Subject: Camera helicopter for our film and survey crews

We equip aerial film and survey crews, and we need a single-rotor camera helicopter that we can fit out for each crew. We expect to take about 60 a year.

It carries a reflex camera with a zoom lens: 1.3 kg, about 140 mm wide, 120 mm high and 170 mm long. The camera has a 1/4-20 tripod socket, a video output and a 2.5 mm three-pole remote socket. The operator on the ground needs a live picture, a shutter release and control of where the camera points. That means a full circle of pan at 30 degrees a second, tilt from 15 degrees up to straight down, and 25 degrees of roll each way. Engine shake must not show. Nothing of the aircraft may show in a level view ahead, 80 degrees wide. The lens must stay 25 mm off level ground wherever it points.

Please build it round the engine that our workshop stocks: a 26 cc two-stroke, 1.7 kW at 12,000 rpm, with magneto and recoil starter but no cooling fan. It has four M5 holes on 40 x 64 mm and a 10 mm keyed shaft that ends in an M6 thread.

One person carries it to the take-off spot, so it may weigh 12 kg at most with camera and fuel. The rotor may be up to 2 m across. Packed in the van it has 1.8 x 0.5 x 0.9 m, without tools beyond hand keys.

A flight lasts 15 minutes, outdoors in dry weather. It must stand turns of 2.5 g and a level landing of 3 g. If the engine stops, the pilot must still be able to steer it down. We must also be able to stop the engine by radio when the main radio or its battery has failed.

Our workshop will replace the parts of the main rotor's drive that wear, and wants to do so without taking the airframe apart.

**Design reasoning**

**What the brief comes down to**

At 12 kg the rotor lifts 118 N in the hover and 294 N in a 2.5 g turn. A 3 g landing puts 353 N on the legs. The engine gives 1,700 W / 1,257 rad/s = 1.35 N m.

**Lifting 12 kg with 26 cc**

1. *Rotor of 1,800 mm at 1,400 rpm.* Ideal hover power is 118^1.5 / √(2 x 1.2 x 2.54) = 0.52 kW. With a rotor about half as good as ideal, and a tenth more for the tail, that is about 1.15 kW, or 8 N m at the mast. A 1,500 mm rotor would need a fifth more and leave little for climbing.
2. *One gear stage, 12 teeth on 96, module 1.* It gives 8 to 1, so the engine turns at 11,200 rpm and the mast gets 10.8 N m against the 8 needed. The acetal main gear sees 225 N at its teeth, or 225 / (13 x 0.44) = 39 MPa at the roots. That is high for acetal, so I treat the gear as a wearing part. A bench run at 10.8 N m must set the hours after which it is changed, well before a tooth breaks. If they are too few, the face must be wider than 13 mm.
3. *Centrifugal clutch and fan on the crank.* The recoil starter can then turn the engine with the rotor still. In the hover no headwind cools the cylinder, so a 72 mm fan blows down over it from a shroud.
4. *One-way bearing between main gear and mast.* It is rated 17.3 N m. The tail's gear is pinned to the mast, beyond the one-way bearing, so the tail still turns when the engine has stopped.

**A head that flies calmly**

5. *Two blades with a flybar.* A head without one has fewer pieces, but its steadiness rests on gyros and servos alone. A camera needs calm more than agility, so I accept the extra links and drag.
6. *Blade pull decides the head.* It is 0.27 kg x 147² x 0.53 m = 3.1 kN. One 8 mm steel spindle runs through the hub, so the two pulls cancel in it. At its tapped ends it sees 3,100 / 30.6 = 101 MPa, and the M5 bolts there 3,100 / 14.2 = 218 MPa. Its bending beside the hub and the threads' fatigue are still to be worked out. Each 7075 grip has two radial bearings and a thrust bearing. The blades fold about their bolts.
7. *Three 2 N m servos move the swashplate.* I estimate 0.7 N m each in steady flight, still to be measured.

**Turning the tail a metre away**

8. *A shaft, not a belt.* The tail must push 10.8 / 1.035 = 10.4 N. A belt's tension would change as the 948 mm boom warms and grows 0.9 mm over 40 K. The drive tube floats 2 mm in a slotted cup at each end.
9. *Two bearings along the 6 mm tube.* Unsupported over 890 mm it would whirl at about 1,150 rpm. In spans of about 300 mm it does so near 10,000, and it runs at 6,300 (90 teeth on 20, with a mitre pair at each end).
10. *Clearance.* The main blade's tip passes √(135² + 202²) - 145 = 98 mm from the tail disc with the blades level.

**Hanging the camera where it sees and balances**

11. *Under the airframe, on tall legs.* In front of the nose the legs could be short. But about 2.8 kg of camera and gimbal, half a metre forward, would move the centre of mass some 120 mm. Underneath, the tilt axis has to stand 182 mm up for the lens to clear the ground.
12. *A roll ring round the camera.* A single roll bearing behind it would leave 1.3 kg overhanging. The toothed ring runs on three rollers between two plates, and leaves the lens free.
13. *Geared standard servos of 0.83 N m.* Pan at 158/18 stalls at 7.3 N m, tilt at 80/18 and roll at 194/44 at 3.7. A camera 10 mm off balance needs 1.3 x 9.81 x 0.01 x 2.5 = 0.3 N m. The cradle's slot gives 25 mm for balancing fore and aft.
14. *Four cup isolators of 10 N.* Each carries about 7 N at rest, but would see 17 N in a 2.5 g turn. They are bought to give 3 mm at 10 N, and an acetal stop beside each takes over after 2.7 mm, at 9 N.

**An airframe that opens for its gears**

15. *Two 2 mm plates of 7075, 60 mm apart.* The engine's 54 mm cooling fins fit between them. Milled bearing blocks, dowelled to both plates, set the gear centres. A moulded tub would need tooling, and would hide the gears. A 100 mm window lets the main gears slide out once the mast is drawn.
16. *Legs of 12 x 1 mm tube.* The centre of mass is estimated 9 mm behind the mast, so the rear hoop takes 67% of a landing, 118 N a leg. At the deck post that gives 118 x 84 / 87.8 = 113 MPa.

**Power, radio and leads**

17. *Two packs in the nose, where they balance the tail.* The 7.4 V, 6 Ah pack feeds the flight servos through separate fuses; at its 12 A peak it would last 30 minutes. The 11.1 V pack feeds gimbal and video.
18. *An engine cut-out with its own receiver and cell* grounds the magneto.
19. *Six gimbal leads pass down the 12 mm bore of the pan shaft.* The servo counts turns, so it never winds them up. The shutter lead closes the camera's remote contacts through an optocoupler.

**Making 60 a year**

No piece justifies a steel mould.
- Frames, gimbal plates, fin: laser-cut sheet. Trays and cradle are folded too, with a 3 mm inside radius.
- Blocks, clamps, head: milled from 6061 or 7075, with bores reached from open faces.
- Mast, spindle, take-off and tail shafts: heat-treated steel, ground.
- Gears: turned and hobbed, with run-out for the hob.
- Tees, shroud, mitre case, paddles: sintered nylon.
- Canopy: two vacuum-formed ABS halves. The pod is wider in the middle than at its lower edge, so one shell would lock on its mould.
- Bought: engine, blades, servos, bearings, mitre gears, isolators, radios, tank.

**Assembly and service**

1. Glue up legs and skids; clamp on hangers and deck.
2. Build and hang the gimbal; balance the camera.
3. On the right frame, fit engine, clutch stack, gears, thrust bearing, mast, take-off and tank. Close with the left frame, then tighten the engine once the pinion has lined it up.
4. Bolt the airframe to the deck.
5. Fit silencer, boom, tail, swashplate and head.
6. Fit packs, power board, flight controller, radios and canopy. The gimbal's board is already under the deck.

For new main gears, take off the head, loosen the mast's collars, take out its lower cross bolt, draw the mast and slide them out, while the pinions turn along with their teeth. The thrust bearing and its collar stay between their blocks.

**Check against the brief**

- Engine: its four M5 holes and keyed shaft fit. Cooling under the canopy is to be tested; if it runs hot, the fan must grow.
- Camera and its sockets: met, 140 mm wide in a cradle of 144. Live picture, release and pointing: to be tested; the gimbal controller's firmware is still to be written.
- Pan: full circle met, speed to be timed. Unloaded it makes 36 degrees a second; at 30 only 7.3 x (1 - 30/36) = 1.2 N m is left. If that is too little, it needs a faster servo. Tilt: met, 20 up to 90 down. Roll: met, 30 each way.
- Lens to ground: to be measured. With the tilt axis at 162 mm and the tripod screw 3 mm from the slot's rear end, the lens would have 31 mm at the worst angle, about 70 degrees down. With the screw at the front end it would have only 162 - √(144² + 46²) = 11 mm, and isolators and legs sag by another 4 mm. At 182 mm it keeps 11 + 20 - 4 = 27 mm, but the sag is a guess; if it is over 6 mm, the slot must end sooner in front.
- Level view ahead: met in the hover; the skids' toes lie more than 50 degrees off the axis, and the rotor's front edge 38 degrees up, where a 3:2 picture ends at 29. With the nose down by over 9 degrees the blades would show. That stays open: I must ask you how fast you film ahead. If that takes more, the camera must hang further forward. Panned about 58 degrees from the nose, the camera looks straight at a leg.
- Engine shake: to be tested.
- Mass: 10.9 kg estimated; a sum of the pieces gives nearer 11.7. To be weighed.
- Rotor: met, 1.8 m. Packed: met, about 1.60 x 0.43 x 0.83 m with the blades folded back by hand.
- 15 minutes: to be tested. The 500 ml tank allows 370 g / 0.29 kWh, about 1,280 g/kWh.
- 2.5 g turn: to be tested. The mast pulls up with 294 N, and a quarter of its middle bearing's static rating is only about 200 N. So a thrust bearing under the upper block takes the lift; it is rated over 10 kN, a quarter of which is 2.5 kN. The collar below it is clamped with about 2,000 N and holds 2 x 0.15 x 2,000 = 600 N. Should it slip, the mast rises 0.3 mm and the middle bearing catches it. Of the 17 N at each isolator, the stop takes 17 - 9 = 8 N. While the stops touch, from 9 / 7 = 1.3 g, engine shake may show, which is to be tested too; if it does, they need soft tips.
- 3 g landing: met by the isolators, to be tested for the legs. The hoops hold on four feet, at 113 MPa against a yield of 240, but one leg taking it all would bend. Of the 21 N at each isolator, the stop takes 21 - 9 = 12 N.
- Steering down without the engine: to be tested in flight. Separate engine stop: met.
- Worn drive parts out with the airframe whole: met for the main gears, 97.4 mm across in the 100 mm window; missed for pinion and clutch until their way out has been tried, and for the mast's bearings until one is drawn. The dowels of the pinion's blocks have heads by which they draw outward, and two holes in the bell let the clutch's screws out. With mast, main gears and side servos out, pinion and clutch should then lift out together between the frames. Until that is shown they need one side frame off, as do engine and tank.
- Dry weather: met; only bearing shields keep dirt out, so no rain.
- The cradle does not adjust for height or sideways, so a differently built camera stays slightly off balance.

The main gear's bench run, the trials with pinion, clutch and mast bearings and the tests named above hold up the release.

design.py (build123d, millimetres) builds the pieces and their assembly, and ends with product, the parts list, where each made piece names the folder of its shop programs. Its other words: bodies: what moves as one, the first standing still; joins: how the copies of a body hold; joints: a tree, each at 0 in the pose drawn; stops: copies that meet at the end of a range; loops: pins that close a linkage; couples: gears, screws, belts and cables; cables: drawn only; order: each copy with the way it comes from, and how far; show: about six seconds of the product at work; yearly: how many are made in a year; spec: the ratings, loads, sizes and flows of such a product; drives: what moves each axis; tools: tool points with their payload; balances: it walks, flies, swims or balances. Part 1 of 5:

FILE: design.py
"""Single-rotor camera helicopter: 26 cc engine, flybar head, shaft-driven tail, three-axis ring gimbal on tall legs.

The nose points to -y, the aircraft's left is +x, and the mast stands on x = y = 0. Heights are drawn from 20 mm above the ground; at the end, all is set down on z = 0.
"""

import functools
import math
from bisect import bisect
from collections import defaultdict
from contextlib import contextmanager
from itertools import accumulate

from build123d import *


def polar(r, degrees):
    return r * math.cos(math.radians(degrees)), r * math.sin(math.radians(degrees))


def around(r, count, start=0):
    return [polar(r, start + 360 * k / count) for k in range(count)]


X, Y, Z = Vector(1, 0, 0), Vector(0, 1, 0), Vector(0, 0, 1)
BASE = (Align.CENTER, Align.CENTER, Align.MIN)
SIDES = (1, -1)

# Standard parts and fits
LEAD_IN, SLIT, SPACER_D, PAD_T, WASHER_T = 0.3, 2.5, 6, 2, 1.5
SLIP = 0.05  # play of a running or sliding fit, on the diameter
PRESS = 0.03  # interference of a press fit between made pieces
CLEAR = {2.5: 2.7, 3: 3.2, 4: 4.3, 5: 5.3, 6: 6.4}  # clearance holes, ISO 273 fine
PITCH = {2.5: 0.45, 3: 0.5, 4: 0.7, 5: 0.8, 6: 1, 8: 1.25}
CAP_HEAD = {2.5: (4.5, 2), 3: (5.5, 2.5), 4: (7, 3), 5: (8.5, 4)}  # ISO 4762: head, key
BUTTON_HEAD = {2.5: (4.7, 1.5, 1.5), 3: (5.7, 1.65, 2), 4: (7.6, 2.2, 2.5)}  # ISO 7380: head, height, key
WASHERS = {2.5: (2.7, 6), 3: (3.2, 7)}  # ISO 7089: bore, outside
LOCK_NUT = {3: (5.5, 2.4, 4), 4: (7, 3.2, 5), 5: (8, 4.7, 6.2)}  # ISO 10511: flats, hexagon, height
FLANGE_NUT = (6, 10, 6, 14.2, 1.1)  # DIN 6923: thread, flats, height, flange, and the flange's edge
BEARINGS = {"683": (3, 7, 3), "684": (4, 9, 4), "685": (5, 11, 5), "686": (6, 13, 5), "688": (8, 16, 5), "6800": (10, 19, 5), "6804": (20, 32, 7), "6805": (25, 37, 7)}  # bore, outside, width
THRUSTS = {"F5-10M": (5, 10, 4), "F8-16M": (8, 16, 5), "51100": (10, 24, 9)}
SEATS = {size: round(outside - 0.008, 3) for size, (_, outside, _) in BEARINGS.items()}  # N7, in aluminium
BOND = 0.03  # play of a seat that is locked with retaining compound
CLINCH_HOLE, CLINCH_NUT, STANDOFF_L = 4.2, (6.3, 1.5, 0.9), 8  # self-clinching M3: the nut's body, height and shank
MODULE, BACKLASH = 1, 0.08
FLAT, FLAT_L = 0.4, 4  # depth and length of a set screw's flat, whose ends also keep the hub from sliding
REGISTER = 0.02  # play of a spigot that centres, or of a fitted shank

# Standard servo: the ears' underside on z = 0, the 25-tooth spline on the z axis
SERVO_L, SERVO_W, SERVO_UP, SERVO_DOWN, SERVO_MID = 40.4, 20, 10, 26.7, -10.1
SERVO_EARS, EAR_T, SERVO_HOLES = 54.5, 2.5, [(SERVO_MID + a * 49.5 / 2, b * 5) for a in SIDES for b in SIDES]
SPLINE_TEETH, SPLINE_D, SPLINE_ROOT, SPLINE_FROM, SPLINE_TO, SERVO_BOSS = 25, 5.9, 5.35, 12, 15.4, 11.6
HORN_R, HORN_TOP, SERVO_NUTS = 20, 16.6, (7, 18, 3)

# Ball links and lever pivots, all on M2.5
BALL_D, BALL_RISE, EYE_D, EYE_T, LINK_END, LINK_GRIP = 6, 4, 9.5, 2.6, 15, 8
LEVER_T, BUSH_D, BUSH_L, BUSH_FLANGE = 4, 4.5, 4.2, 0.8

# Legs and deck
GIMBAL_Y, HOOP_Y = -30, 115  # the middle of legs and gimbal; from there to each hoop
TRACK, SKID_Z, HOOP_Z, LEG_BRACE_Z, LEG_LEAN = 400, -11, 360, 236, 6.44
TUBE_D, TUBE_WALL, CROSS_WALL, TUBE_BEND = 12, 1, 1.5, 36
SKID_FROM, SKID_TO, SKID_RISE, SKID_TOE = 150, -188, 42, 20
TEE_D, TEE_L, TEE_BRANCH, TEE_STOP = 18, 22, 30, 7
HOOPS = [GIMBAL_Y - HOOP_Y, GIMBAL_Y + HOOP_Y]
CLAMP_W, CLAMP_L, CLAMP_BOLTS, CAP_H = 12, 25, 8.7, 9
POST_X, DECK_Z, FOOT_X, FOOT_Z = 110, 409, 41, 392
BOX_W, BOX_H, BOX_WALL, BOX_Z, BOX_FROM, BOX_TO = 15, 30, 1.5, 384, -238, 194
FOAM_D, FOAM_L, STUBS = 38, 72, {"Front stub": 102, "Rear stub": 76}
SOFT_GRIP = 0.97  # bore of what is stretched over a tube
DECK_BOARD_Y, RAIL_BOLTS, NUT_PLATE = 44, 6, (5, 20, 22)  # the board hangs under closed plate, away from the engine's hot air

# Side frames and what stands between them
GAP, FRAME_T = 60, 2
INSIDE, OUTSIDE = GAP / 2, GAP / 2 + FRAME_T
FRAME_Z, RAIL_SIZE, RAIL_T, RAIL_LENGTH, RAIL_PITCH = 432, 15, 2, 280, 50
RAIL_SCREWS = [(GIMBAL_Y + k * RAIL_PITCH, FRAME_Z + 9) for k in range(-2, 3)]
BLOCK_L, BLOCK_T, BLOCK_SCREWS, BLOCK_PIN = 26, 8, 8, 4  # a dowel in each end places a block on the frames
MAST_BLOCKS = ((520, 1), (584, -1), (628, 1))  # z of the closed face, and the way that the seat opens
BOOM_Z, BOOM_D, BOOM_WALL = 587, 25, 0.7
BOOM_CLAMPS, CLAMP_T, CLAMP_SCREWS, CLAMP_PINCH = (78, 120), 10, 11, 16.5
BRACE_FOOT = (162, 507)
GEAR_WINDOW = [(23, 528.5), (23, 538.5), (50, 538.5), (50, 564.5), (12, 564.5), (12, 576.5)]  # its rear half: once the mast is drawn, the main gears slide out sideways
SHROUD_SPACERS = ((12, 505), (-136, 505))  # one behind the fan and one ahead of it
FRAME_SPACERS = ((-268, 454), (-88, 612), (-178, 441), *SHROUD_SPACERS)
TRAYS = {"Battery tray": (-293, 500, 134, (25, 57)), "Board tray": (-172, 540, 100, (-42, 42))}  # middle, top face, length, screws from the middle
TRAY_T, TRAY_LIP, TRAY_R, TRAY_DROP = 2, 15, 3, 10
POST_D = 7
CANOPY_POSTS = {"Front canopy post": (-255, 514, 63), "Rear canopy post": (-18, 577, 59)}  # y, z, and x of the end
TANK_FROM, TANK_TO, TANK_Z, TANK_W, TANK_H, TANK_PEGS = -6, 166, 419, 55, 62, ((18, 460), (122, 460))  # its front end

# Engine, clutch and gears
PINION_TEETH, MAIN_TEETH, PINION_SHIFT = 12, 96, 0.3
TAIL_DRIVE_TEETH, TAKEOFF_TEETH, MITRE_TEETH, MITRE_BACK, MITRE_SCREW = 90, 20, 16, 16, 12.8
ENGINE_Y, TAKEOFF_Y = -MODULE * (PINION_TEETH + MAIN_TEETH) / 2, MODULE * (TAIL_DRIVE_TEETH + TAKEOFF_TEETH) / 2
ENGINE_Z, ENGINE_BOLTS, ENGINE_BOSS, CRANKCASE_D = 445, [(a * 20, b * 32) for a in SIDES for b in SIDES], 44, 58
STARTER_D, STARTER_TOP, STARTER_H, CORD_AT = 86, -14, 34, (37, 0, -31)  # magneto and recoil starter hang under the frames
PORT_Y, PORT_Z, EXHAUST_BOLTS = -64, 24, 14  # on the engine
THROTTLE_AT, THROTTLE_ARM, THROTTLE_SERVO = (56, PORT_Y, 41.5), 16, (-178, 508)
FAN_Z, FAN_D, FAN_H, FAN_HUB, FAN_BLADES, FAN_BLADE_H, KEY_W, KEYWAY = 494, 72, 23, 30, 8, 13, 3, 6.4
FAN_RECESS, SHROUD_H, SHROUD_INLET = 15, 18, 62
SHROUD_HOLE, SHROUD_SLOT, SHROUD_LUG_T = 6.3, 2, 6  # for the spacers: the rear one lies in a slot, so that the nylon can grow
BELL_Z, BELL_BORE, BELL_DEPTH, BELL_H, BELL_SEAT, LINER_D, LINER_T = 518, 45, 10, 21, 9, 44.95, 1.4
CLUTCH_GAP, CLUTCH_NECK, CLUTCH_SLOT, CLUTCH_SLOT_X, CLUTCH_T, CLUTCH_BOLTS = 0.2, 1.5, 3, 9.5, 8, 11.5  # it idles free, and takes up at about 5,200 rpm
CLUTCH_SPIGOT, PILOT_Z = 2.5, FAN_Z + FAN_H + CLUTCH_T - BEARINGS["685"][2]  # the pilot bearing lies flush in the clutch
PILOT_SHOULDER, PILOT_SEAT_DEPTH = 6.2, BEARINGS["685"][2] + 1  # the shoulder places the bearing by its inner ring; the outer ring stays off the seat's floor
CLUTCH_D = LINER_D - 2 * (LINER_T + CLUTCH_GAP)
PINION_Z, PINION_FACE, PINION_BLOCKS = BELL_Z + BELL_H, 15, ((574, -1), (596, 1))
PINION_FROM, PINION_TO = (z + BLOCK_T * up for z, up in PINION_BLOCKS)
MAST_D, MAST_BORE, MAST_FROM, MAST_TO = 10, 4.5, 522, 743
MAST_BOLT, MAST_BOLT_SHANK, MAST_BOLT_L = 4, 17.5, 27  # only its plain shank bears, in reamed holes
ONE_WAY = (14, 20, 26)  # bore, outside, width
SLEEVE_FROM, SLEEVE_TO = MAST_BLOCKS[0][0] + BLOCK_T + WASHER_T + 0.3, MAST_BLOCKS[1][0] - BLOCK_T - 0.3
LIFT_D, LIFT_H, LIFT_SCREW = 26, 9, (9, 4, 4.5)  # the collar under the mast's thrust bearing, and where its screw's head bears
GEAR_HUB_Z, GEAR_HUB_D, MAIN_GEAR_Z, MAIN_GEAR_T, GEAR_BOLTS = MAST_BLOCKS[0][0] + BLOCK_T + WASHER_T, 30, 540, 13, around(18.5, 4, 45)
TAIL_GEAR_Z, TAIL_GEAR_T, TAIL_GEAR_HUB, TAIL_GEAR_BOLT, MAGNETS = 556, 7, 21, 569, around(34, 2, 45)
TAKEOFF_BLOCKS, DRIVE_D = ((528, 1), (606, -1)), 6
TAKEOFF_FROM, TAKEOFF_TO = (z + 3 * up for z, up in TAKEOFF_BLOCKS)
TAKEOFF_SCREW_Z, MITRE_CASE_SCREWS = BOOM_Z - MITRE_BACK - 3.5, [(s * 14, -8) for s in SIDES]
TAKEOFF_FLATS = TAKEOFF_SCREW_Z - TAKEOFF_FROM, BOOM_Z - MITRE_SCREW - TAKEOFF_FROM
SWASH_SERVO_Z, SIDE_SERVO_Y, REAR_SERVO_Y = 621, -40, 60
REAR_SERVO_X = -HORN_TOP - BUSH_L / 2

# Rotor head, in its own frame: x along the blades, y along the flybar. The rotor turns clockwise from above.
ROTOR_TURN, HOVER_PITCH = 25, 4
ROTOR_R, BLADE_BOLT, BLADE_CHORD, BLADE_NOSE, BLADE_T, BLADE_ROOT, BLADE_RISE = 900, 100, 65, 20, 8.5, 14, 21
BLADE_HEEL, ROOT_PLATE = 18, 28  # the root is round about the bolt, so that the blade folds either way
BLADE_STATIONS = (BLADE_BOLT - BLADE_HEEL + 1, BLADE_BOLT + 25, BLADE_BOLT + 95, ROTOR_R - 30, ROTOR_R)
HUB_Z, HUB_FOOT, HUB_BOLT_Z, HUB_HALF, HUB_W, HUB_T, HUB_TOP = 789, 726, 734, 21, 22, 18, 800
HUB_SLIT, HUB_SLIT_H = 3, 14
SPINDLE_D, SPINDLE_HALF, SPINDLE_WASHER_T, DAMPER_D, DAMPER_L, DAMPER_SQUEEZE, BUTTON_PIN = 8, 61, 2.5, 14, 8, 0.2, 4.8
GRIP_FROM, GRIP_D, GRIP_SHOULDER, GRIP_FORK, GRIP_TO, ARM_SCREWS, ARM_FLAT = 22, 24, 50, 72, 110, (33, 44), 11
PITCH_HORN = 32
FLYBAR_Z, FLYBAR_D, FLYBAR_R, PADDLE_FROM, PADDLE_TO, PADDLE_CHORD = 755, 4, 335, 220, 330, 56
INSERT_D, INSERT_L, PADDLE_BOSS, FLYBAR_THREAD = 5.6, 8, 10, 18  # the bar runs through the paddle, and is threaded only at the tip
SEESAW_HALF, SEESAW_W, SHIM_T, FLYBAR_HORN, FLYBAR_ARM_T = 52, 15, 0.5, 20, 7
FLYBAR_SCREW = SEESAW_HALF + SHIM_T + FLYBAR_ARM_T / 2
SEESAW_TILT = 16.8  # there it meets the floor of the hub's window
# A mixer pivots at its outer end; from there inward to the pitch link and on to the swash link. The blade takes 0.45 of the swashplate's tilt and
# 0.62 of the flybar's, both the same way. The horns trail, so the swashplate sinks for more pitch.
MIXER_AT, MIXER_IN, MIXER_OUT = 44, 29, 16
WASHOUT_Z, WASHOUT_W, WASHOUT_H, WASHOUT_PIVOT, WASHOUT_TIP, GUIDE_PINS, GUIDE_Z = 699, 20, 12, 8, 10.5, [(s * 8, -s * 5) for s in SIDES], 712
SWASH_Z, INNER_R, OUTER_R, OUTER_DROP = 670, 22, 36, 9.5
RADIUS_LINK = WASHOUT_Z - SWASH_Z
OUTER_FACES = [Rot(Z=a) * Location(Plane((OUTER_R, 0, SWASH_Z - OUTER_DROP), z_dir=X)) for a in (90, -30, 210)]  # rear, left, right

# Boom and tail. The rotor has its own frame like the main one: x along the blades, z toward the case.
TAIL_Y, TAIL_X, TAIL_R, TAIL_PITCH = 1035, -78, 145, 5  # rotor and its side
BOOM_FROM, BOOM_TO = TAKEOFF_Y + MITRE_BACK, TAIL_Y - MITRE_BACK
CARRIER_L, BOOM_LOCK, HOLDER_L, HOLDERS = 24, 12, 7, (385, 690)  # a screw at BOOM_LOCK from each end of the boom places it and its carrier
STUB_FROM, CUP_FROM, CUP_D, CUP_L, CUP_FLOAT = 7, MITRE_BACK + CARRIER_L + 1, 11, 12, 2  # from the gear's apex
DRIVE_BORE, DRIVE_PLUG, DRIVE_PIN, DRIVE_PIN_AT = 5, 14, 2.5, 4
DRIVE_SHORT = CUP_FROM + 2 * CUP_FLOAT
CUP_SLOT_L = CUP_L - CUP_FLOAT - DRIVE_PIN_AT + DRIVE_PIN / 2
DRIVE_LENGTH = TAIL_Y - TAKEOFF_Y - 2 * DRIVE_SHORT
BANDS, BRACE_CLAMP_Y, BRACE_LUG, BRACE_DROP, BRIDGE_Y = (239, 379, 529, 657, 700), 758, 7, 21, 340
BRACE_D, BRACE_WALL, BRACE_TONGUE, BRACE_NECK, BRACE_SPIGOT = 8, 0.7, 3, 24, 15
STAB_SCREWS, STAB_Z = 12.5, 16
CASE_FROM, CASE_TO, CASE_RIGHT, CASE_LEFT, CASE_H, CASE_BORE, CASE_STEP = -37, 18, -23, 15, 32, 24, 5  # about the tail shaft
COVER_T, COVER_SCREWS, PINCH_AT = 3, [(a * 12.5, b * 12.5) for a in SIDES for b in SIDES], (-18, -28)
TAIL_SERVO_AT, SERVO_POST_T = (957, 543), 7
TAIL_GRIP_FROM, TAIL_GRIP_D, TAIL_SHOULDER, TAIL_FORK, TAIL_BOLT, TAIL_GRIP_TO, TAIL_ROOT = 7.5, 15, 14.5, 29, 40, 46, 5
TAIL_HORN = 14
TAIL_BALL_X = TAIL_GRIP_FROM + LEVER_T + BALL_RISE
PLATE_Z = RADIUS_LINK - TAIL_HORN * math.sin(math.radians(TAIL_PITCH))
RING_Z = PLATE_Z + 13.5  # the slider bearing's near face; the fork stays clear of the turning links
CRANK_AT, CRANK_OUT, CRANK_IN, BRACKET_T, BRACKET_SCREWS = (TAIL_X + RING_Z + 2.5, -20), 20, 30, 5, ((-12, 2), (-12, 10))
RING_GAP = 8  # between the gimbal's ring plates; two of their spacers also carry the crank's bracket
BRACKET_Z, FORK_HALF, FORK_W, FORK_PIN, CRANK_POST = CASE_H / 2 + RING_GAP, 14, 10, 3, 6
FORK_TOP, FORK_ROOT = FORK_HALF + 0.1 + LEVER_T, 7

# Gimbal. The ring has its own frame: x to the left, y up, z along the lens.
HANGER_X, HANGER_H, ISOLATOR_X, ISOLATOR_EARS = 73, 16, 103, 15
LOWER_Z, LOWER_T, UPPER_Z, UPPER_T = 299, 2, 327, 3
STOP_AT, STOP_D, STOP_GAP = (88, 98), 8, 2.7  # beside each isolator, under an arm of the upper plate
PAN_TEETH, SERVO_PINION_TEETH, PAN_GEAR_Z, PAN_GEAR_T, PAN_BOLTS, HOUSING_BOLTS, HOUSING_Z = 158, 18, 337, 7, around(17, 4, 45), around(23, 4, 45), 309
PAN_SERVO_Y, PAN_LOCK_Z = MODULE * (PAN_TEETH + SERVO_PINION_TEETH) / 2, 290
CENTRE_Z, ARCH_OUT, ARCH_IN, ARCH_END, ARCH_GAP, ARCH_T = 162, 141, 113, -41, 43, 2
ARCH_HOLES = ((67, 18), (52, 16), (38, 14), (24, 14), (12, 11), (0, 11), (-11.5, 9))  # angle and size, on a radius of 128
ARCH_SPACERS = [polar(119, 45), polar(136, 45), polar(136, 59.5), polar(136, 31)]
YOKE_W, YOKE_FROM, YOKE_TO, YOKE_SCREWS = 44, 276, 301, [(s * 18, z) for s in SIDES for z in (281, 296)]
PIVOT_X, PIVOT_T, PIVOT_H, PIVOT_SCREWS, PLATE_SCREWS = 118, 12, 44, 13, [(a * 6, b * 17.5) for a in SIDES for b in SIDES]
TILT_DOWN, TILT_TEETH, TILT_GEAR_X, TILT_GEAR_T, TILT_HUB, TILT_PIN, TILT_PLATE_T = 10, 80, 145, 6, 11, 7, 3
TILT_SERVO_UP, POT_SPACERS, POT_RISE, POT_EARS = MODULE * (TILT_TEETH + SERVO_PINION_TEETH) / 2, [(s * 15.5, 45) for s in SIDES], 24, 14
RING_OUT, RING_IN, RING_T, RING_BOLT_R = 108, 92, 3, 102
RING_BOLTS, ROLLERS, KEEPERS, KEEPER_GAP = (30, 60, 90, 120, 150, 240, 270, 300, 330), (240, 270, 300), (30, 90, 150), 0.1
TRUNNION_FROM, TONGUE_L, TRUNNION_SCREWS = 100, 8.3, [(a * 104, b * 5.5) for a in SIDES for b in SIDES]
ROLL_TEETH, ROLL_PINION_TEETH, ROLL_AT, ROLL_SERVO_TURN, ROLLER_D, ROLLER_BORE, ROLL_HALF = 194, 44, 214, 10, 13, 5.05, 2.85
ROLL_TRACK, ROLL_OPENING, THRUST_T, ROLLER_L = 2 * RING_BOLT_R - ROLLER_D, 178, 1, RING_GAP / 2 - 0.3
ROLL_SERVO = polar(MODULE * (ROLL_TEETH + ROLL_PINION_TEETH) / 2, ROLL_AT)
ROLL_SPACER = 10.3
ROLL_SERVO_Z = RING_GAP / 2 + RING_T + ROLL_SPACER + EAR_T
SERVO_PINION_Z, ROLL_PINION_Z = (SPLINE_FROM, 19), (ROLL_SERVO_Z - 3.1, ROLL_SERVO_Z - 0.1)
CRADLE_SLOT, CRADLE_SLOT_Z, CRADLE_SLOT_W, TRIPOD_SLOT, TRIPOD_CLEAR = (-30, 16), 14, 11, (-17, 8), 6.6
CRADLE_X, CRADLE_BASE, CRADLE_TOP, CRADLE_W, CRADLE_T, CRADLE_R, CRADLE_SCREWS = 74, -50, 28, 50, 2, 3, 18
LENS_AT, TRIPOD_AT = (6, -6), (6, -14)
REMOTE_AT, JACK_D, JACK_L = (65, 8, -36), 2.5, 11  # the camera's remote socket, behind the cradle: a 2.5 mm three-pole jack, IEC 60603-11
JACK_GRIP_D, JACK_GRIP_H, JACK_TAIL_D, JACK_TAIL_L = 7, 8, 4.5, 14  # the angled plug's moulding
VIDEO_Y, SPARE_LEAD = -74, [(-196, -84, 189), (-197, -92, 165), (-202, -108, 147), (-209, -124, 139)]

# Canopy: rows of (y, half width, bottom, top, fullness above, fullness below, height of the widest line), two formed halves here
CANOPY_WALL, SCREEN_T, BOND_LINE, SEAM, FORM_DRAFT, FORM_SKIRT = 1.3, 0.9, 0.2, 0.15, 0.05, 6  # the draft as a slope
POD_ROWS = [(-422, 10, 493, 506, 2.2, 1.8, 498), (-415, 21, 489, 517, 2.3, 1.7, 498), (-400, 32, 483, 531, 2.4, 1.6, 499), (-378, 41, 476, 546, 2.5, 1.6, 500), (-340, 52, 464, 569, 2.5, 1.7, 502),
            (-290, 62, 448, 597, 2.6, 2, 507), (-240, 68, 438, 621, 2.7, 2.3, 514), (-180, 69, 432, 644, 3, 2.5, 524), (-110, 66, 432, 661, 3.6, 2.5, 535), (-40, 63, 432, 669, 4.6, 2.5, 540),
            (20, 63, 432, 669, 5, 2.5, 540), (80, 63, 432, 669, 5, 2.5, 540)]
CHIN_ROWS = [(-303, 42, 428, 478, 2.4, 2.6, 440), (-296, 48, 423.5, 484, 2.4, 2.7, 440), (-284, 52.5, 421.5, 492, 2.5, 2.8, 441), (-255, 58, 421, 506, 2.8, 3.3, 446),
             (-210, 62, 422, 522, 3, 4, 455), (-140, 63, 425, 540, 3, 4, 462)]
ROOF_ROWS = [(-128, 22, 635, 654, 3, 3, 647), (-112, 33, 635, 668, 3.2, 3, 656), (-85, 43, 636, 679, 3.8, 3, 666), (-30, 50, 640, 686, 4, 3, 672), (30, 53, 640, 685, 4, 3, 671), (70, 54, 638, 682, 4, 3, 668)]
REAR_CUT = [(-162, 400, 0), (-154, 497, 30), (-138, 520, 20), (24, 562, 14), (40, 592, 30), (49, 676, 3), (-52, 679, 8), (-60, 700, 0), (200, 700, 0), (200, 400, 0)]
SCREEN_OPENING = [(-362, 590, 0), (-338, 529, 7), (-166, 585, 14), (-148, 618, 30), (-152, 690, 0), (-362, 690, 0)]
SCREEN_AT = Pos(0, -347, 518) * Rot(X=18)
SCREEN_PLAN = [(-80, 6), (0, -10, 150), (80, 6), (80, 180), (58, 236, 14), (0, 244, 120), (-58, 236, 14), (-80, 180)]
VENTS, VENT_R, VENT_TILT, VENT_DEPTH = ((0, 446, 26, 27), (27, 439, 22, 13)), 5.5, 20, 16  # x, z, width, height; the middle one runs up into the nose
GROMMET_D, GROMMET_GROOVE, GROMMET_LIP, GROMMET_L = 11, 8, 9, 6
RADIO_AT, SWITCH_AT = (-240, 470), (-112, 520)  # the receiver on the right side frame; cut-out and switch on the left, away from the silencer
FLIGHT_PACK, FLIGHT_PACK_Y, GIMBAL_PACK, GIMBAL_PACK_Y, STRAP_W, STRAP_T = (46, 138, 25), -322, (34, 104, 22), -305, 20, 1  # one on the other in the cool nose
HEADER_PITCH, SERVO_SOCKET_Y, CONTROLLER_SOCKET_Y = 8, -1, -22  # of the keyed, latching sockets on both boards
CLASP_SOCKETS, CLASP_SHIFT = 2, 1  # the first sockets of the gimbal board's row, radio and potentiometer, are of another series, whose latch needs the room
PLUG_X = [(k - 2.5) * HEADER_PITCH - CLASP_SHIFT * (k < CLASP_SOCKETS) for k in range(6)]
SHUTTER_SOCKET, SHUTTER_LANE = (-28, 0), 2.8  # its middle pin on the gimbal board; in shaft and yoke its lead lies so far behind the video lead


# ---------------------------------------------------------------- features that many pieces share


def rounds(*steps, mode=Mode.ADD):
    """Diameters on the z axis, each as (diameter, from, to)."""
    for d, low, high in steps:
        with Locations((0, 0, low)):
            Cylinder(d / 2, high - low, align=BASE, mode=mode)


def bores(*steps):
    rounds(*steps, mode=Mode.SUBTRACT)


def block(xs, ys, zs, mode=Mode.ADD):
    """A box between two values on each axis."""
    with Locations((min(xs), min(ys), min(zs))):
        Box(abs(xs[1] - xs[0]), abs(ys[1] - ys[0]), abs(zs[1] - zs[0]), align=Align.MIN, mode=mode)


def pegs(d, length, along, points, mode=Mode.ADD):
    with Locations(*[Plane(p, z_dir=along) for p in points]):
        Cylinder(d / 2, length, align=BASE, mode=mode)


def holes(d, depth, along, points):
    """Holes from each point along a direction. At a thread's size they are tapped."""
    pegs(d, depth, along, points, Mode.SUBTRACT)


def lead_in(builder, *rims, size=LEAD_IN):
    """Chamfers the rims (diameter, z) that lie about the z axis."""
    circles = builder.edges().filter_by(GeomType.CIRCLE)
    chamfer([e for d, z in rims for e in circles if abs(2 * e.radius - d) < 1e-3 and (e.arc_center - Z * z).length < 1e-3], size)


def flats(d, *heights, side=1):
    """Flats for set screws on a shaft along z, on its +x or -x side."""
    for z in heights:
        block((side * (d / 2 - FLAT), side * d), (-d, d), (z - FLAT_L / 2, z + FLAT_L / 2), Mode.SUBTRACT)


def outline(points, radius=0, mode=Mode.ADD):
    """A polygon with rounded corners in the open sketch; a third number is that corner's own radius."""
    face = Face(Wire.make_polygon([p[:2] for p in points]))
    for p in points:
        if r := p[2] if len(p) > 2 else radius:
            face = face.fillet_2d(r, [face.vertices().sort_by_distance(p[:2])[0]])
    add(face if face.normal_at().Z > 0 else -face, mode=mode)


def discs(d, points, mode=Mode.SUBTRACT):
    with Locations(*points):
        Circle(d / 2, mode=mode)


def bar(a, b, width, mode=Mode.ADD):
    """A round-ended bar or slot between two points of the open sketch."""
    with Locations(((a[0] + b[0]) / 2, (a[1] + b[1]) / 2)):
        SlotCenterToCenter(math.dist(a, b), width, rotation=math.degrees(math.atan2(b[1] - a[1], b[0] - a[0])), mode=mode)


def on_servo(at, angle, points):
    """Where points of a servo fall on the plate that carries it."""
    return [tuple(Vector(at) + Vector(p).rotate(Axis.Z, angle))[:2] for p in points]


def servo_cutout(at, angle, hole=3):
    """Window 40.9 x 20.5 and four holes on 49.5 x 10 for a standard servo."""
    with Locations(*on_servo(at, angle, [(SERVO_MID, 0)])):
        RectangleRounded(SERVO_L + 0.5, SERVO_W + 0.5, 0.8, rotation=angle, mode=Mode.SUBTRACT)
    discs(hole, on_servo(at, angle, SERVO_HOLES))


def tooth_flank(teeth, shift=0, backlash=BACKLASH):
    """Radius and half angle (degrees) of a 20 degree involute tooth at its root, its foot, its middle and its tip."""
    pitch, angle = MODULE * teeth / 2, math.radians(20)
    base, root, tip = pitch * math.cos(angle), pitch + MODULE * (shift - 1.25), pitch + MODULE * (shift + 1)
    half = (MODULE * (math.pi / 2 + 2 * shift * math.tan(angle)) - backlash) / (2 * pitch) + math.tan(angle) - angle
    foot = max(base, root + 0.05)
    at = lambda r: math.degrees(half - math.tan(math.acos(base / r)) + math.acos(base / r))
    return [(root, at(foot)), *((r, at(r)) for r in (foot, (foot + tip) / 2, tip))]


def core_d(teeth, shift=0):
    """Just under the teeth's roots."""
    return MODULE * (teeth + 2 * shift - 2.5) - 0.4


def add_teeth(teeth, z, width, shift=0):
    """A toothed rim on a gear's core, from z upward, with a tooth on +x."""
    flank, edges, step = tooth_flank(teeth, shift), [], 360 / teeth
    for k in range(teeth):
        mid = k * step
        up, down = ([(*polar(r, mid + s * a), z) for r, a in flank] for s in (-1, 1))
        edges += [Edge.make_line(*up[:2]), Edge.make_three_point_arc(*up[1:]), Edge.make_three_point_arc(up[3], (*polar(flank[3][0], mid), z), down[3]),
                  Edge.make_three_point_arc(*down[:0:-1]), Edge.make_line(down[1], down[0]), Edge.make_line(down[0], (*polar(flank[0][0], mid + step - flank[0][1]), z))]
    add(Solid.extrude(Face(Wire(edges), [Wire.make_circle(core_d(teeth, shift) / 2 - 0.3, Plane.XY.offset(z))]), Z * width))


def aerofoil(plane, chord, thick, nose, edge):
    """A symmetric section on a plane: its nose at x = -nose, a blunt trailing edge."""
    half = lambda t: 5 * thick * (0.2969 * t ** 0.5 - 0.126 * t - 0.3516 * t ** 2 + 0.2843 * t ** 3 - 0.1036 * t ** 4) + edge / 2 * t
    stations = (0.02, 0.08, 0.18, 0.3, 0.5, 0.75, 1)
    upper, lower = ([plane.from_local_coords((t * chord - nose, way * half(t))) for t in stations] for way in SIDES)
    skin = Edge.make_spline([*upper[::-1], plane.from_local_coords((-nose, 0)), *lower])
    return Face(Wire([skin, Edge.make_line(lower[-1], upper[-1])]))


def tube(d, wall, length):
    with BuildPart() as p:
        rounds((d, 0, length))
        bores((d - 2 * wall, 0, length))
    return p.part


def threaded_spacer(d, length):
    """A round spacer with M3 in both ends."""
    with BuildPart() as p:
        rounds((d, 0, length))
        lead_in(p, (d, 0), (d, length))
        bores((3, 0, 10), (3, length - 10, length))
    return p.part


def pad(length, width):
    with BuildPart() as p:
        Box(length, width, PAD_T, align=BASE)
    return p.part


def boxed(length, width, height, radius=2):
    """The case of a bought electronic unit."""
    with BuildPart() as p:
        Box(length, width, height, align=BASE)
        fillet(p.edges().filter_by(Axis.Z), radius)
        chamfer(p.faces().sort_by(Axis.Z)[-1].edges(), 0.8)
    return p.part


# ---------------------------------------------------------------- standard parts


def hex_socket(key, top, depth):
    with BuildSketch(Plane.XY.offset(top)) as s:
        RegularPolygon(key / 2, 6, major_radius=False)
    extrude(s.sketch, amount=-depth, mode=Mode.SUBTRACT)


def make_screw(d, length):
    head, key = CAP_HEAD[d]
    with BuildPart() as p:
        rounds((d, -length, 0), (head, 0, d))
        lead_in(p, (d, -length), (head, d), size=0.1 * d)
        hex_socket(key, d, 0.55 * d)
    return p.part


def make_mast_bolt():
    head, key = CAP_HEAD[MAST_BOLT]
    with BuildPart() as p:
        rounds((MAST_BOLT, -MAST_BOLT_L, -MAST_BOLT_SHANK), (MAST_BOLT - REGISTER / 2, -MAST_BOLT_SHANK, 0), (head, 0, MAST_BOLT))
        lead_in(p, (MAST_BOLT, -MAST_BOLT_L), (head, MAST_BOLT), size=0.4)
        hex_socket(key, MAST_BOLT, 0.55 * MAST_BOLT)
    return p.part


def make_washer(d):
    bore, outside = WASHERS[d]
    return tube(outside, (outside - bore) / 2, SHIM_T)


def make_button_screw(d, length):
    head, height, key = BUTTON_HEAD[d]
    with BuildPart() as p:
        rounds((d, -length, 0), (head, 0, height))
        fillet(p.edges().sort_by(Axis.Z)[-1], 0.8 * height)
        lead_in(p, (d, -length), size=0.1 * d)
        hex_socket(key, height, 0.6 * height)
    return p.part


def make_set_screw(d, length):
    with BuildPart() as p:
        rounds((d, -length, 0))
        lead_in(p, (d, -length), size=0.12 * d)
        hex_socket(d / 2, 0, d / 2)
    return p.part


def make_nut(d):
    key, hexagon, height = LOCK_NUT[d]
    with BuildPart() as p:
        with BuildSketch():
            RegularPolygon(key / 2, 6, major_radius=False)
        extrude(amount=hexagon)
        rounds((0.92 * key, hexagon, height))
        bores((d, 0, height))
    return p.part


def make_flange_nut():
    d, key, height, flange, edge = FLANGE_NUT
    with BuildPart() as p:
        with BuildSketch():
            RegularPolygon(key / 2, 6, major_radius=False)
        extrude(amount=height)
        rounds((flange, 0, edge))
        with Locations(Z * edge):
            Cone(flange / 2, key / 2, 0.9, align=BASE)
        bores((d, 0, height))
    return p.part


def make_jam_nut():
    key, height, _ = LOCK_NUT[4]
    with BuildPart() as p:
        with BuildSketch():
            RegularPolygon(key / 2, 6, major_radius=False)
            discs(4, [(0, 0)])
        extrude(amount=height)
    return p.part


def make_clinch_nut():
    body, height, shank = CLINCH_NUT
    with BuildPart() as p:
        rounds((CLINCH_HOLE, -shank, 0), (body, 0, height))
        bores((3, -shank, height))
    return p.part


def dowel(d, length):
    with BuildPart() as p:
        rounds((d, 0, length))
        lead_in(p, (d, 0), (d, length), size=0.1 * d)
    return p.part


def make_rod(d, length):
    with BuildPart() as p:
        rounds((d, -length, 0))
    return p.part


def race_d(size):
    bore, outside, _ = BEARINGS[size]
    return round(bore + 0.32 * (outside - bore), 1)


def make_inner_ring(size):
    bore, _, width = BEARINGS[size]
    return tube(race_d(size), (race_d(size) - bore) / 2, width)


def make_outer_ring(size):
    _, outside, width = BEARINGS[size]
    return tube(outside, (outside - race_d(size)) / 2 - 0.2, width)


def make_housing_race(size):
    """The race of a thrust bearing that lies inboard, with the larger bore."""
    bore, outside, width = THRUSTS[size]
    return tube(outside, (outside - bore) / 2 - (0.1 if bore < 10 else 0.5), 0.3 * width)


def make_shaft_race(size):
    """The outboard race, with the ball cage."""
    bore, outside, width = THRUSTS[size]
    with BuildPart() as p:
        rounds((outside - 1, 0.3 * width, 0.7 * width), (outside - 0.2, 0.7 * width, width))
        bores((bore, 0, width))
    return p.part


def make_servo():
    with BuildPart() as p:
        with BuildSketch(Plane.XY.offset(-SERVO_DOWN)):
            with Locations((SERVO_MID, 0)):
                RectangleRounded(SERVO_L, SERVO_W, 1)
        extrude(amount=SERVO_DOWN + SERVO_UP)
        with BuildSketch():
            with Locations((SERVO_MID, 0)):
                RectangleRounded(SERVO_EARS, SERVO_W, 1.6)
            discs(CLEAR[3], SERVO_HOLES)  # brass eyelets
        extrude(amount=EAR_T)
        rounds((13, SERVO_UP, SERVO_BOSS))
        bores((SPLINE_D + 0.1, 2, SERVO_BOSS))
    return p.part


def make_servo_nut_plate():
    """It lies behind one ear of a servo and takes both its screws."""
    with BuildPart() as p:
        Box(*SERVO_NUTS, align=BASE)
        holes(3, SERVO_NUTS[2], Z, [(0, y, 0) for _, y in SERVO_HOLES[:2]])
    return p.part


def serration(play=0):
    """The corners of the servos' 25-tooth spline."""
    return [polar((d + play) / 2, 360 * (k + turn) / SPLINE_TEETH) for k in range(SPLINE_TEETH) for d, turn in ((SPLINE_D, -0.1), (SPLINE_D, 0.1), (SPLINE_ROOT, 0.35), (SPLINE_ROOT, 0.65))]


def splined(top, play=0, mode=Mode.ADD):
    with BuildSketch(Plane.XY.offset(SPLINE_FROM)) as s:
        outline(serration(play))
    extrude(s.sketch, amount=top - SPLINE_FROM, mode=mode)


def make_servo_spline():
    with BuildPart() as p:
        rounds((SPLINE_D + 0.02, 2, SPLINE_FROM))
        splined(SPLINE_TO)
        bores((3, SPLINE_TO - 7, SPLINE_TO))
    return p.part


def make_servo_horn():
    with BuildPart() as p:
        with BuildSketch(Plane.XY.offset(HORN_TOP - LEVER_T)):
            Circle(5)
            bar((0, 0), (HORN_R, 0), 6.5)
            discs(2.5, [(HORN_R, 0)])
        extrude(amount=LEVER_T)
        splined(SPLINE_TO, SLIP, Mode.SUBTRACT)
        bores((CLEAR[3], 0, HORN_TOP))
    return p.part


def make_link_ball():
    """A drilled ball on its collars, centred on the origin."""
    with BuildPart() as p:
        Sphere(BALL_D / 2)
        rounds((3.8, -BALL_RISE, BALL_RISE))
        bores((2.6, -BALL_RISE, BALL_RISE))
    return p.part


def make_link_end():
    """The nylon eye round the ball; its shank points to +x."""
    with BuildPart() as p:
        with BuildSketch():
            Circle(EYE_D / 2)
            bar((0, 0), (6, 0), 4.6)
        extrude(amount=EYE_T / 2, both=True)
        pegs(5, LINK_END - 6, X, [(6, 0, 0)])
        holes(2.5, LINK_GRIP + 0.5, -X, [(LINK_END, 0, 0)])
        Sphere(BALL_D / 2 + SLIP, mode=Mode.SUBTRACT)
    return p.part


def radius_link(length):
    """A link with a ball eye at the origin and, along +x, a pivot about y: it carries side load."""
    with BuildPart() as p:
        with BuildSketch():
            Circle(EYE_D / 2)
            block_to = length - 3
            outline([(0, -2.5), (block_to, -LEVER_T / 2), (block_to, LEVER_T / 2), (0, 2.5)])
        extrude(amount=EYE_T / 2, both=True)
        pegs(8, LEVER_T, Y, [(length, -LEVER_T / 2, 0)])
        holes(BUSH_D, 10, Y, [(length, -5, 0)])
        Sphere(BALL_D / 2 + SLIP, mode=Mode.SUBTRACT)
    return p.part


def make_pivot_bush():
    with BuildPart() as p:
        rounds((BUSH_D - SLIP, 0, BUSH_L), (6.5, BUSH_L, BUSH_L + BUSH_FLANGE))
        lead_in(p, (BUSH_D - SLIP, 0), size=0.2)
        bores((CLEAR[2.5], 0, BUSH_L + BUSH_FLANGE))
    return p.part


# ---------------------------------------------------------------- legs and deck


def leg_x(z):
    return TRACK / 2 - (z - SKID_Z) * math.tan(math.radians(LEG_LEAN))


def bent_tube(corners):
    with BuildPart() as p:
        with BuildLine() as path:
            FilletPolyline(*corners, radius=TUBE_BEND)
        with BuildSketch(Plane(corners[0], z_dir=Vector(corners[1]) - Vector(corners[0]))):
            Circle(TUBE_D / 2)
            Circle(TUBE_D / 2 - TUBE_WALL, mode=Mode.SUBTRACT)
        sweep(path=path.wire())
    return p.part


FOOT_END = SKID_Z + TEE_STOP * math.cos(math.radians(LEG_LEAN))
HOOP_PATH = [(s * leg_x(z), 0, z) for s in SIDES for z in (FOOT_END, HOOP_Z)[::s]]
TOE = polar(SKID_TOE + TUBE_BEND * math.tan(math.radians(SKID_RISE / 2)), 180 - SKID_RISE)
SKID_KNEE = SKID_TO - TUBE_BEND * math.tan(math.radians(SKID_RISE / 2))
SKID_PATH = [(0, SKID_FROM, 0), (0, SKID_KNEE, 0), (0, SKID_KNEE + TOE[0], TOE[1])]


def make_leg_hoop():
    return bent_tube(HOOP_PATH)


def make_skid():
    return bent_tube(SKID_PATH)


def make_leg_brace():
    return tube(TUBE_D, TUBE_WALL, 2 * (HOOP_Y - TEE_STOP))


def make_tee():
    """One tube runs through along x, the other ends in the branch on z."""
    with BuildPart() as p:
        pegs(TEE_D, TEE_L, X, [(-TEE_L / 2, 0, 0)])
        chamfer(p.edges().filter_by(GeomType.CIRCLE), 1)
        rounds((TEE_D - 1, 0, TEE_BRANCH))
        lead_in(p, (TEE_D - 1, TEE_BRANCH), size=1)
        holes(TUBE_D + 0.2, TEE_L, X, [(-TEE_L / 2, 0, 0)])
        bores((TUBE_D + 0.2, TEE_STOP, TEE_BRANCH), (TUBE_D - 3, 0, TEE_STOP))
    return p.part


def make_skid_sleeve():
    return tube(TEE_D, (TEE_D - SOFT_GRIP * TUBE_D) / 2, 12)


def make_skid_plug():
    with BuildPart() as p:
        rounds((TUBE_D - 2 * TUBE_WALL + 0.08, -10, 0), (TUBE_D + 0.5, 0, 6))
        fillet(p.edges().sort_by(Axis.Z)[-1], 3)
    return p.part


def hoop_seat(height, radius):
    """Half of a split clamp about the z axis, reaching to y = height; 1 mm is left between the halves to draw."""
    outline([(-CLAMP_L / 2, 0.5, 0.5), (CLAMP_L / 2, 0.5, 0.5), (CLAMP_L / 2, height), (-CLAMP_L / 2, height)], radius)
    discs(TUBE_D, [(0, 0)])


def clamp_holes(d, depth):
    holes(d, depth, Y, [(s * CLAMP_BOLTS, 0.5, 0) for s in SIDES])


def make_clamp_cap():
    with BuildPart() as p:
        with BuildSketch():
            hoop_seat(CAP_H, 0.5)
        extrude(amount=CLAMP_W / 2, both=True)
        clamp_holes(CLEAR[3], CAP_H)
    return p.part


def make_deck_post():
    up = DECK_Z - HOOP_Z
    with BuildPart() as p:
        with BuildSketch():
            hoop_seat(up + 10, 3)
            discs(TUBE_D + SLIP, [(0, up)])
            discs(CLEAR[3], [(s * RAIL_BOLTS, BOX_Z - HOOP_Z) for s in SIDES])
            discs(11, [(0, BOX_Z - HOOP_Z + 10)])
        extrude(amount=CLAMP_W / 2, both=True)
        clamp_holes(3, 11)
        holes(CLEAR[5], CLAMP_L, X, [(-CLAMP_L / 2, up, 0)])
    return p.part


def make_cross_tube():
    with BuildPart() as p:
        add(tube(TUBE_D, CROSS_WALL, 2 * POST_X + CLAMP_W))
        holes(CLEAR[5], TUBE_D, Y, [(0, -TUBE_D / 2, CLAMP_W / 2 + k * 2 * POST_X) for k in (0, 1)])
    return p.part


def stub(length):
    with BuildPart() as p:
        rounds((TUBE_D, 0, length))
        lead_in(p, (TUBE_D, length), size=0.8)
        bores((5, 0, 16), (8, length - 50, length))
    return p.part


def make_front_stub():
    return stub(STUBS["Front stub"])


def make_rear_stub():
    return stub(STUBS["Rear stub"])


def make_foam_roll():
    with BuildPart() as p:
        rounds((FOAM_D, 0, FOAM_L))
        fillet(p.edges().filter_by(GeomType.CIRCLE), 4)
        bores((SOFT_GRIP * TUBE_D, 0, FOAM_L))
    return p.part


def make_deck_rail():
    """A box section along y; its inner wall is drilled, and the other side's rail is this one rolled over."""
    with BuildPart() as p:
        with BuildSketch(Plane.XZ.offset(-BOX_FROM)):
            Rectangle(BOX_W, BOX_H)
            Rectangle(BOX_W - 2 * BOX_WALL, BOX_H - 2 * BOX_WALL, mode=Mode.SUBTRACT)
        extrude(amount=BOX_FROM - BOX_TO)
        holes(CLEAR[3], BOX_WALL, X, [(-BOX_W / 2, y + s * RAIL_BOLTS, 0) for y in HOOPS for s in SIDES])
    return p.part


def make_nut_plate():
    """It lies inside the deck rail."""
    with BuildPart() as p:
        Box(*NUT_PLATE)
        holes(3, NUT_PLATE[0], X, [(-NUT_PLATE[0] / 2, 0, s * RAIL_BOLTS) for s in SIDES])
    return p.part


def make_frame_foot():
    with BuildPart() as p:
        with BuildSketch():
            outline([(-11, FOOT_Z - DECK_Z), (11, FOOT_Z - DECK_Z), (11, 9), (6, 13, 3), (6, FRAME_Z - DECK_Z), (-6, FRAME_Z - DECK_Z), (-6, 13, 3), (-11, 9)], 1.5)
            discs(TUBE_D + SLIP, [(0, 0)])
        extrude(amount=CLAMP_W / 2, both=True)
        holes(4, FRAME_Z - DECK_Z, Y, [(0, 0, 0)])
        holes(3, DECK_Z - FOOT_Z, -Y, [(0, 0, 0)])
        holes(4, 11, X, [(0, 0, 0)])
    return p.part


def make_deck_plate():
    with BuildPart() as p:
        with BuildSketch():
            RectangleRounded(2 * FOOT_X + 14, 2 * HOOP_Y + 14, 6)
            with Locations((0, -22)):
                RectangleRounded(70, 70, 12, mode=Mode.SUBTRACT)
            discs(26, [(s * 20, -88) for s in SIDES])  # the cooling air's way out
            discs(CLEAR[3], [(a * FOOT_X, b * HOOP_Y) for a in SIDES for b in SIDES])
            discs(CLINCH_HOLE, [(x, y + DECK_BOARD_Y) for x, y in board_holes("Gimbal board")])
        extrude(amount=-TRAY_T)
    return p.part

def make_strap():
    """Webbing round the rear foam roll, whose axis is z; it hangs over the rail."""
    r = FOAM_D / 2
    with BuildPart() as p:
        with BuildSketch():
            with BuildLine():
                Spline((8, r - 1), (27, 2), (43, -35), (51, -75), (40, -115), (18, -145), (-6, -165), tangents=((1, -0.5), (-1, -0.8)))
            trace(line_width=1.6)
            discs(2 * r + 3.2, [(0, 0)], Mode.ADD)
            discs(2 * r, [(0, 0)])
            with Locations((CLAMP_W / 2 - 1, BOX_Z + BOX_H / 2 - DECK_Z + 0.2)):
                Rectangle(BOX_W + 1.5, BOX_H, align=(Align.MIN, Align.MAX), mode=Mode.SUBTRACT)
        extrude(amount=28)
    return p.part


# ---------------------------------------------------------------- airframe


def block_screws(y, z):
    return [(y + s * BLOCK_SCREWS, z) for s in SIDES]


BLOCK_ROWS = (0, MAST_BLOCKS), (ENGINE_Y, PINION_BLOCKS), (TAKEOFF_Y, TAKEOFF_BLOCKS)
BLOCK_PINS = [(y, z + up * BLOCK_T / 2) for y, blocks in BLOCK_ROWS for z, up in blocks]
CROSS_SCREWS = [*((y + CLAMP_T / 2, BOOM_Z + CLAMP_SCREWS) for y in BOOM_CLAMPS), *FRAME_SPACERS]
JAW_SCREWS = [(y + CLAMP_T / 2, BOOM_Z - CLAMP_SCREWS) for y in BOOM_CLAMPS]  # in wide holes, so that the boom clamps can close
TRAY_HOLES = [(y + offset, z - TRAY_DROP) for y, z, _, offsets in TRAYS.values() for offset in offsets]
MOUNT_SCREWS = RAIL_SCREWS[1:3]
RAIL_NUTS = [s for s in RAIL_SCREWS if s not in MOUNT_SCREWS]


def make_side_frame():
    """Drawn flat: x is the aircraft's y, y its height."""
    with BuildPart() as p:
        with BuildSketch():
            outline([(-205, FRAME_Z), (130, FRAME_Z), (132, 470, 30), (142, 492, 10), (170, 498, 8), (168, 516, 8), (138, 572, 20), (136, 606), (108, 611), (106, 639),
                     (-86, 639, 10), (-150, 570, 30), (-278, 524, 10), (-278, 448, 6)], 4)
            for window in ([(68, 478), (114, 478), (121, 510, 12), (92, 510, 12)], [(66, 450), (110, 450), (112, 472), (68, 472)], [(31, 478), (52, 478), (50, 506, 8), (36, 506, 5)],
                           [(-72, 452), (-18, 452), (6, 486), (-72, 486)], [(-86, 492), (4, 492), (0, 517), (-86, 517)],  # crankcase; fan shroud
                           [*GEAR_WINDOW, *((-y, z) for y, z in GEAR_WINDOW[::-1])], [(-142, 450), (-95, 450), (-95, 494), (-142, 494)],  # gears; carburettor and exhaust
                           [(72, 525), (112, 525), (91, 542)], [(70, 568), (106, 568), (90, 550)], [(58, 540), (72, 534), (85, 546), (58, 569)], [(96, 546), (114, 531), (109, 562)],
                           [(124, 524), (154, 520), (128, 567), (118, 567)], [(-140, 545), (-80, 535), (-80, 585), (-105, 585)],
                           [(-70, 578), (-20, 590), (-20, 603), (-36, 603), (-40, 592), (-70, 592)], [(18, 590), (38, 586), (38, 628), (18, 622)]):
                outline(window, 3, Mode.SUBTRACT)
            for at, angle in (((SIDE_SERVO_Y, SWASH_SERVO_Z), 0), ((REAR_SERVO_Y, SWASH_SERVO_Z), 180), (THROTTLE_SERVO, 0)):
                servo_cutout(at, angle, CLEAR[3])
            with Locations((SIDE_SERVO_Y + SERVO_MID, SWASH_SERVO_Z)):  # open at the top: the side servo lifts out
                Rectangle(SERVO_L + 0.5, SERVO_W, align=(Align.CENTER, Align.MIN), mode=Mode.SUBTRACT)
            discs(CLEAR[3], [*(p for pin in BLOCK_PINS for p in block_screws(*pin)), *CROSS_SCREWS, *TRAY_HOLES, *MOUNT_SCREWS, BRACE_FOOT, *(post[:2] for post in CANOPY_POSTS.values())])
            discs(3.8, JAW_SCREWS)
            for y, z in BLOCK_PINS:
                discs(BLOCK_PIN + PRESS * (y == ENGINE_Y), [(y, z)])  # the pull pins pass the frame, and press into the block
            discs(CLINCH_HOLE, RAIL_NUTS)
            discs(8.2, TANK_PEGS)
        extrude(amount=FRAME_T)
    return p.part


def make_frame_rail():
    """An angle along y, its corner on the origin."""
    with BuildPart() as p:
        with BuildSketch(Plane.XZ):
            outline([(0, 0), (RAIL_SIZE, 0), (RAIL_SIZE, RAIL_T), (RAIL_T, RAIL_T), (RAIL_T, RAIL_SIZE), (0, RAIL_SIZE)])
        extrude(amount=RAIL_LENGTH / 2, both=True)
        holes(CLEAR[3], RAIL_T, X, [(0, y - GIMBAL_Y, z - FRAME_Z) for y, z in RAIL_SCREWS])
        holes(CLEAR[4], RAIL_T, Z, [(FOOT_X - OUTSIDE, s * HOOP_Y, 0) for s in SIDES])
    return p.part


def cross_block(size):
    """A bearing block between the frames, with the seat in its top face."""
    _, outside, width = BEARINGS[size]
    with BuildPart() as p:
        with BuildSketch():
            RectangleRounded(GAP, BLOCK_L, 1)
            discs(9, [(s * 19, 0) for s in SIDES])
        extrude(amount=BLOCK_T)
        bores((outside - 2, 0, BLOCK_T), (SEATS[size], BLOCK_T - width, BLOCK_T))
        lead_in(p, (SEATS[size], BLOCK_T))
        for s in SIDES:
            holes(3, 10, X * -s, [(s * INSIDE, y, z) for y, z in block_screws(0, BLOCK_T / 2)])
            holes(BLOCK_PIN, 11, X * -s, [(s * INSIDE, 0, BLOCK_T / 2)])
    return p.part


def make_mast_block():
    """Three carry the mast, and two the pinion."""
    return cross_block("6800")


def make_takeoff_block():
    """The upper one also carries the mitre case."""
    with BuildPart() as p:
        add(cross_block("686"))
        holes(3, BLOCK_T, Z, [(x, -y, 0) for x, y in MITRE_CASE_SCREWS])
    return p.part


def make_mitre_case():
    """It is packed with grease round the front mitre gears, whose apex is the origin. The take-off block closes its top, and the boom its neck."""
    top, floor = TAKEOFF_BLOCKS[1][0] - BLOCK_T - BOOM_Z, 1 - MITRE_BACK
    with BuildPart() as p:
        rounds((24, floor, top))
        with BuildSketch(Plane.XY.offset(top)):
            outline([(-18, -12), (18, -12), (18, -3), (12, BLOCK_L / 2), (-12, BLOCK_L / 2), (-18, -3)], 3)
            discs(CLEAR[3], MITRE_CASE_SCREWS)
        extrude(amount=-3)
        block((-11.5, 11.5), (0, BLOCK_L / 2 + 0.5), (-12, top))
        pegs(BOOM_D + 3.6, BOOM_CLAMPS[0] - TAKEOFF_Y - BLOCK_L / 2 - 1, Y, [(0, BLOCK_L / 2 + 0.5, 0)])
        bores((20, floor + 1.5, top), (13.6, floor, 0))
        holes(19, MITRE_BACK, Y, [(0, 0, 0)])
        holes(BOOM_D + 0.3, MITRE_BACK, Y, [(0, MITRE_BACK - 0.3, 0)])
    return p.part


def make_boom_clamp():
    """Drawn about the boom's axis; a screw from above draws the slit at +x shut. In the front one, another locks the boom."""
    with BuildPart() as p:
        with BuildSketch():
            RectangleRounded(GAP, 32, 1)
            with Locations((INSIDE / 2, 0)):
                Rectangle(INSIDE, SLIT, mode=Mode.SUBTRACT)
        extrude(amount=CLAMP_T)
        bores((BOOM_D, 0, CLAMP_T))
        for s in SIDES:
            holes(3, 10, X * -s, [(s * INSIDE, k * CLAMP_SCREWS, CLAMP_T / 2) for k in SIDES])
        holes(CLEAR[3], 16, Y, [(x, 0, CLAMP_T / 2) for x in (0, CLAMP_PINCH)])
        holes(3, 16, -Y, [(CLAMP_PINCH, 0, CLAMP_T / 2)])
    return p.part


def make_frame_spacer():
    return threaded_spacer(SPACER_D, GAP)


def make_servo_spacer():
    return tube(SPACER_D, (SPACER_D - CLEAR[3]) / 2, INSIDE + REAR_SERVO_X)


BOARDS, BOARD_T, TRAY_BOARD, TRAY_WINDOW = {"Power board": (48, 52), "Gimbal board": (68, 52)}, 1.6, 22, 26


def board_holes(name):
    length, width = BOARDS[name]
    return [(a * (length / 2 - 4), b * (width / 2 - 4)) for a in SIDES for b in SIDES]


def tray(name):
    """A channel with its flanges down; the top face on z = 0."""
    *_, length, offsets = TRAYS[name]
    with BuildPart() as p:
        with BuildSketch(Plane.XZ):
            inner = INSIDE - TRAY_T
            outline([(-INSIDE, -TRAY_LIP, 0), (-INSIDE, 0, TRAY_R + TRAY_T), (INSIDE, 0, TRAY_R + TRAY_T), (INSIDE, -TRAY_LIP, 0),
                     (inner, -TRAY_LIP, 0), (inner, -TRAY_T, TRAY_R), (-inner, -TRAY_T, TRAY_R), (-inner, -TRAY_LIP, 0)])
        extrude(amount=length / 2, both=True)
        holes(CLINCH_HOLE, GAP, X, [(-INSIDE, y, -TRAY_DROP) for y in offsets])
    return p.part


def make_battery_tray():
    """It reaches into the nose, where the packs balance the tail and are clear of the engine's heat and of the spark plug."""
    return tray("Battery tray")


def make_board_tray():
    with BuildPart() as p:
        add(tray("Board tray"))
        holes(CLINCH_HOLE, TRAY_T, -Z, [(x, y + TRAY_BOARD, 0) for x, y in board_holes("Power board")])
        holes(TRAY_WINDOW, TRAY_T, -Z, [(0, TRAY_BOARD, 0)])
    return p.part


def make_front_canopy_post():
    return threaded_spacer(POST_D, CANOPY_POSTS["Front canopy post"][2] - OUTSIDE)


def make_rear_canopy_post():
    return threaded_spacer(POST_D, CANOPY_POSTS["Rear canopy post"][2] - OUTSIDE)


def make_engine_mount():
    with BuildPart() as p:
        with BuildSketch(Plane.XY.offset(-BLOCK_T)):
            RectangleRounded(GAP, 76, 2)
            Circle(ENGINE_BOSS / 2 + 0.5, mode=Mode.SUBTRACT)
            discs(CLEAR[5], ENGINE_BOLTS)
        extrude(amount=BLOCK_T)
        for s in SIDES:
            holes(3, 11, X * -s, [(s * INSIDE, y - ENGINE_Y, z - ENGINE_Z) for y, z in MOUNT_SCREWS])
    return p.part


def make_engine():
    """26 cc two-stroke: the crank on z, the mounting face on z = 0, the cylinder toward -y."""
    with BuildPart() as p:
        with BuildSketch():
            RectangleRounded(CRANKCASE_D - 2, 76, 8)
        extrude(amount=12)
        rounds((CRANKCASE_D, 0, 46), (ENGINE_BOSS, -BLOCK_T, 0))
        pegs(42, 96, -Y, [(0, 0, PORT_Z)])  # barrel, bore 34
        with BuildSketch(*[Plane.XZ.offset(44 + 7 * k) for k in range(8)]):  # cooling fins
            with Locations((0, PORT_Z - 1)):
                RectangleRounded(54, 48, 8)
        extrude(amount=2)
        pegs(14, 22, -Y, [(0, -96, PORT_Z)])  # resistor plug cap
        block((0, -OUTSIDE - 2), (PORT_Y - 20, PORT_Y + 20), (PORT_Z - 9, PORT_Z + 9))  # exhaust flange
        pegs(20, 40, X, [(0, PORT_Y, PORT_Z)])
        block((40, 66), (PORT_Y - 15, PORT_Y + 15), (PORT_Z - 15, PORT_Z + 12))  # diaphragm carburettor
        pegs(34, 14, X, [(66, PORT_Y, PORT_Z)])  # foam air filter
        bores((10 + 0.1, 26, 46))
        holes(5 + 0.1, 20, -Z, [(*THROTTLE_AT[:2], PORT_Z + 12)])
        holes(5, 10, Z, ENGINE_BOLTS)
        holes(5, 12, X, [(-OUTSIDE - 2, PORT_Y + s * EXHAUST_BOLTS, PORT_Z) for s in SIDES])
        holes(13, 20, X, [(-OUTSIDE - 2, PORT_Y, PORT_Z)])
    return p.part


def make_recoil_starter():
    """The housing of magneto flywheel and rope drum, which goes on the engine's lower boss with the unit's own screws."""
    low = STARTER_TOP - STARTER_H
    with BuildPart() as p:
        rounds((STARTER_D, low, STARTER_TOP), (CRANKCASE_D - 2, STARTER_TOP, -BLOCK_T))
        fillet(p.edges().sort_by(Axis.Z)[0], 6)
        holes(8, STARTER_D, X, [CORD_AT])
    return p.part


def make_starter_grip():
    """It is pulled out to the left, between frame and deck."""
    with BuildPart() as p:
        pegs(11, 44, Y, [(25, -22, 0)])
        fillet(p.edges().filter_by(GeomType.CIRCLE), 3)
        pegs(8, 25, X, [(0, 0, 0)])
    return p.part


def make_crankshaft():
    low = FAN_Z - ENGINE_Z
    with BuildPart() as p:
        rounds((10, 26, low + 10), (14, 46.2, low), (6, low + 10, low + 20))
        block((3, KEYWAY - 0.2), (-KEY_W / 2, KEY_W / 2), (low, low + 10))  # key
    return p.part
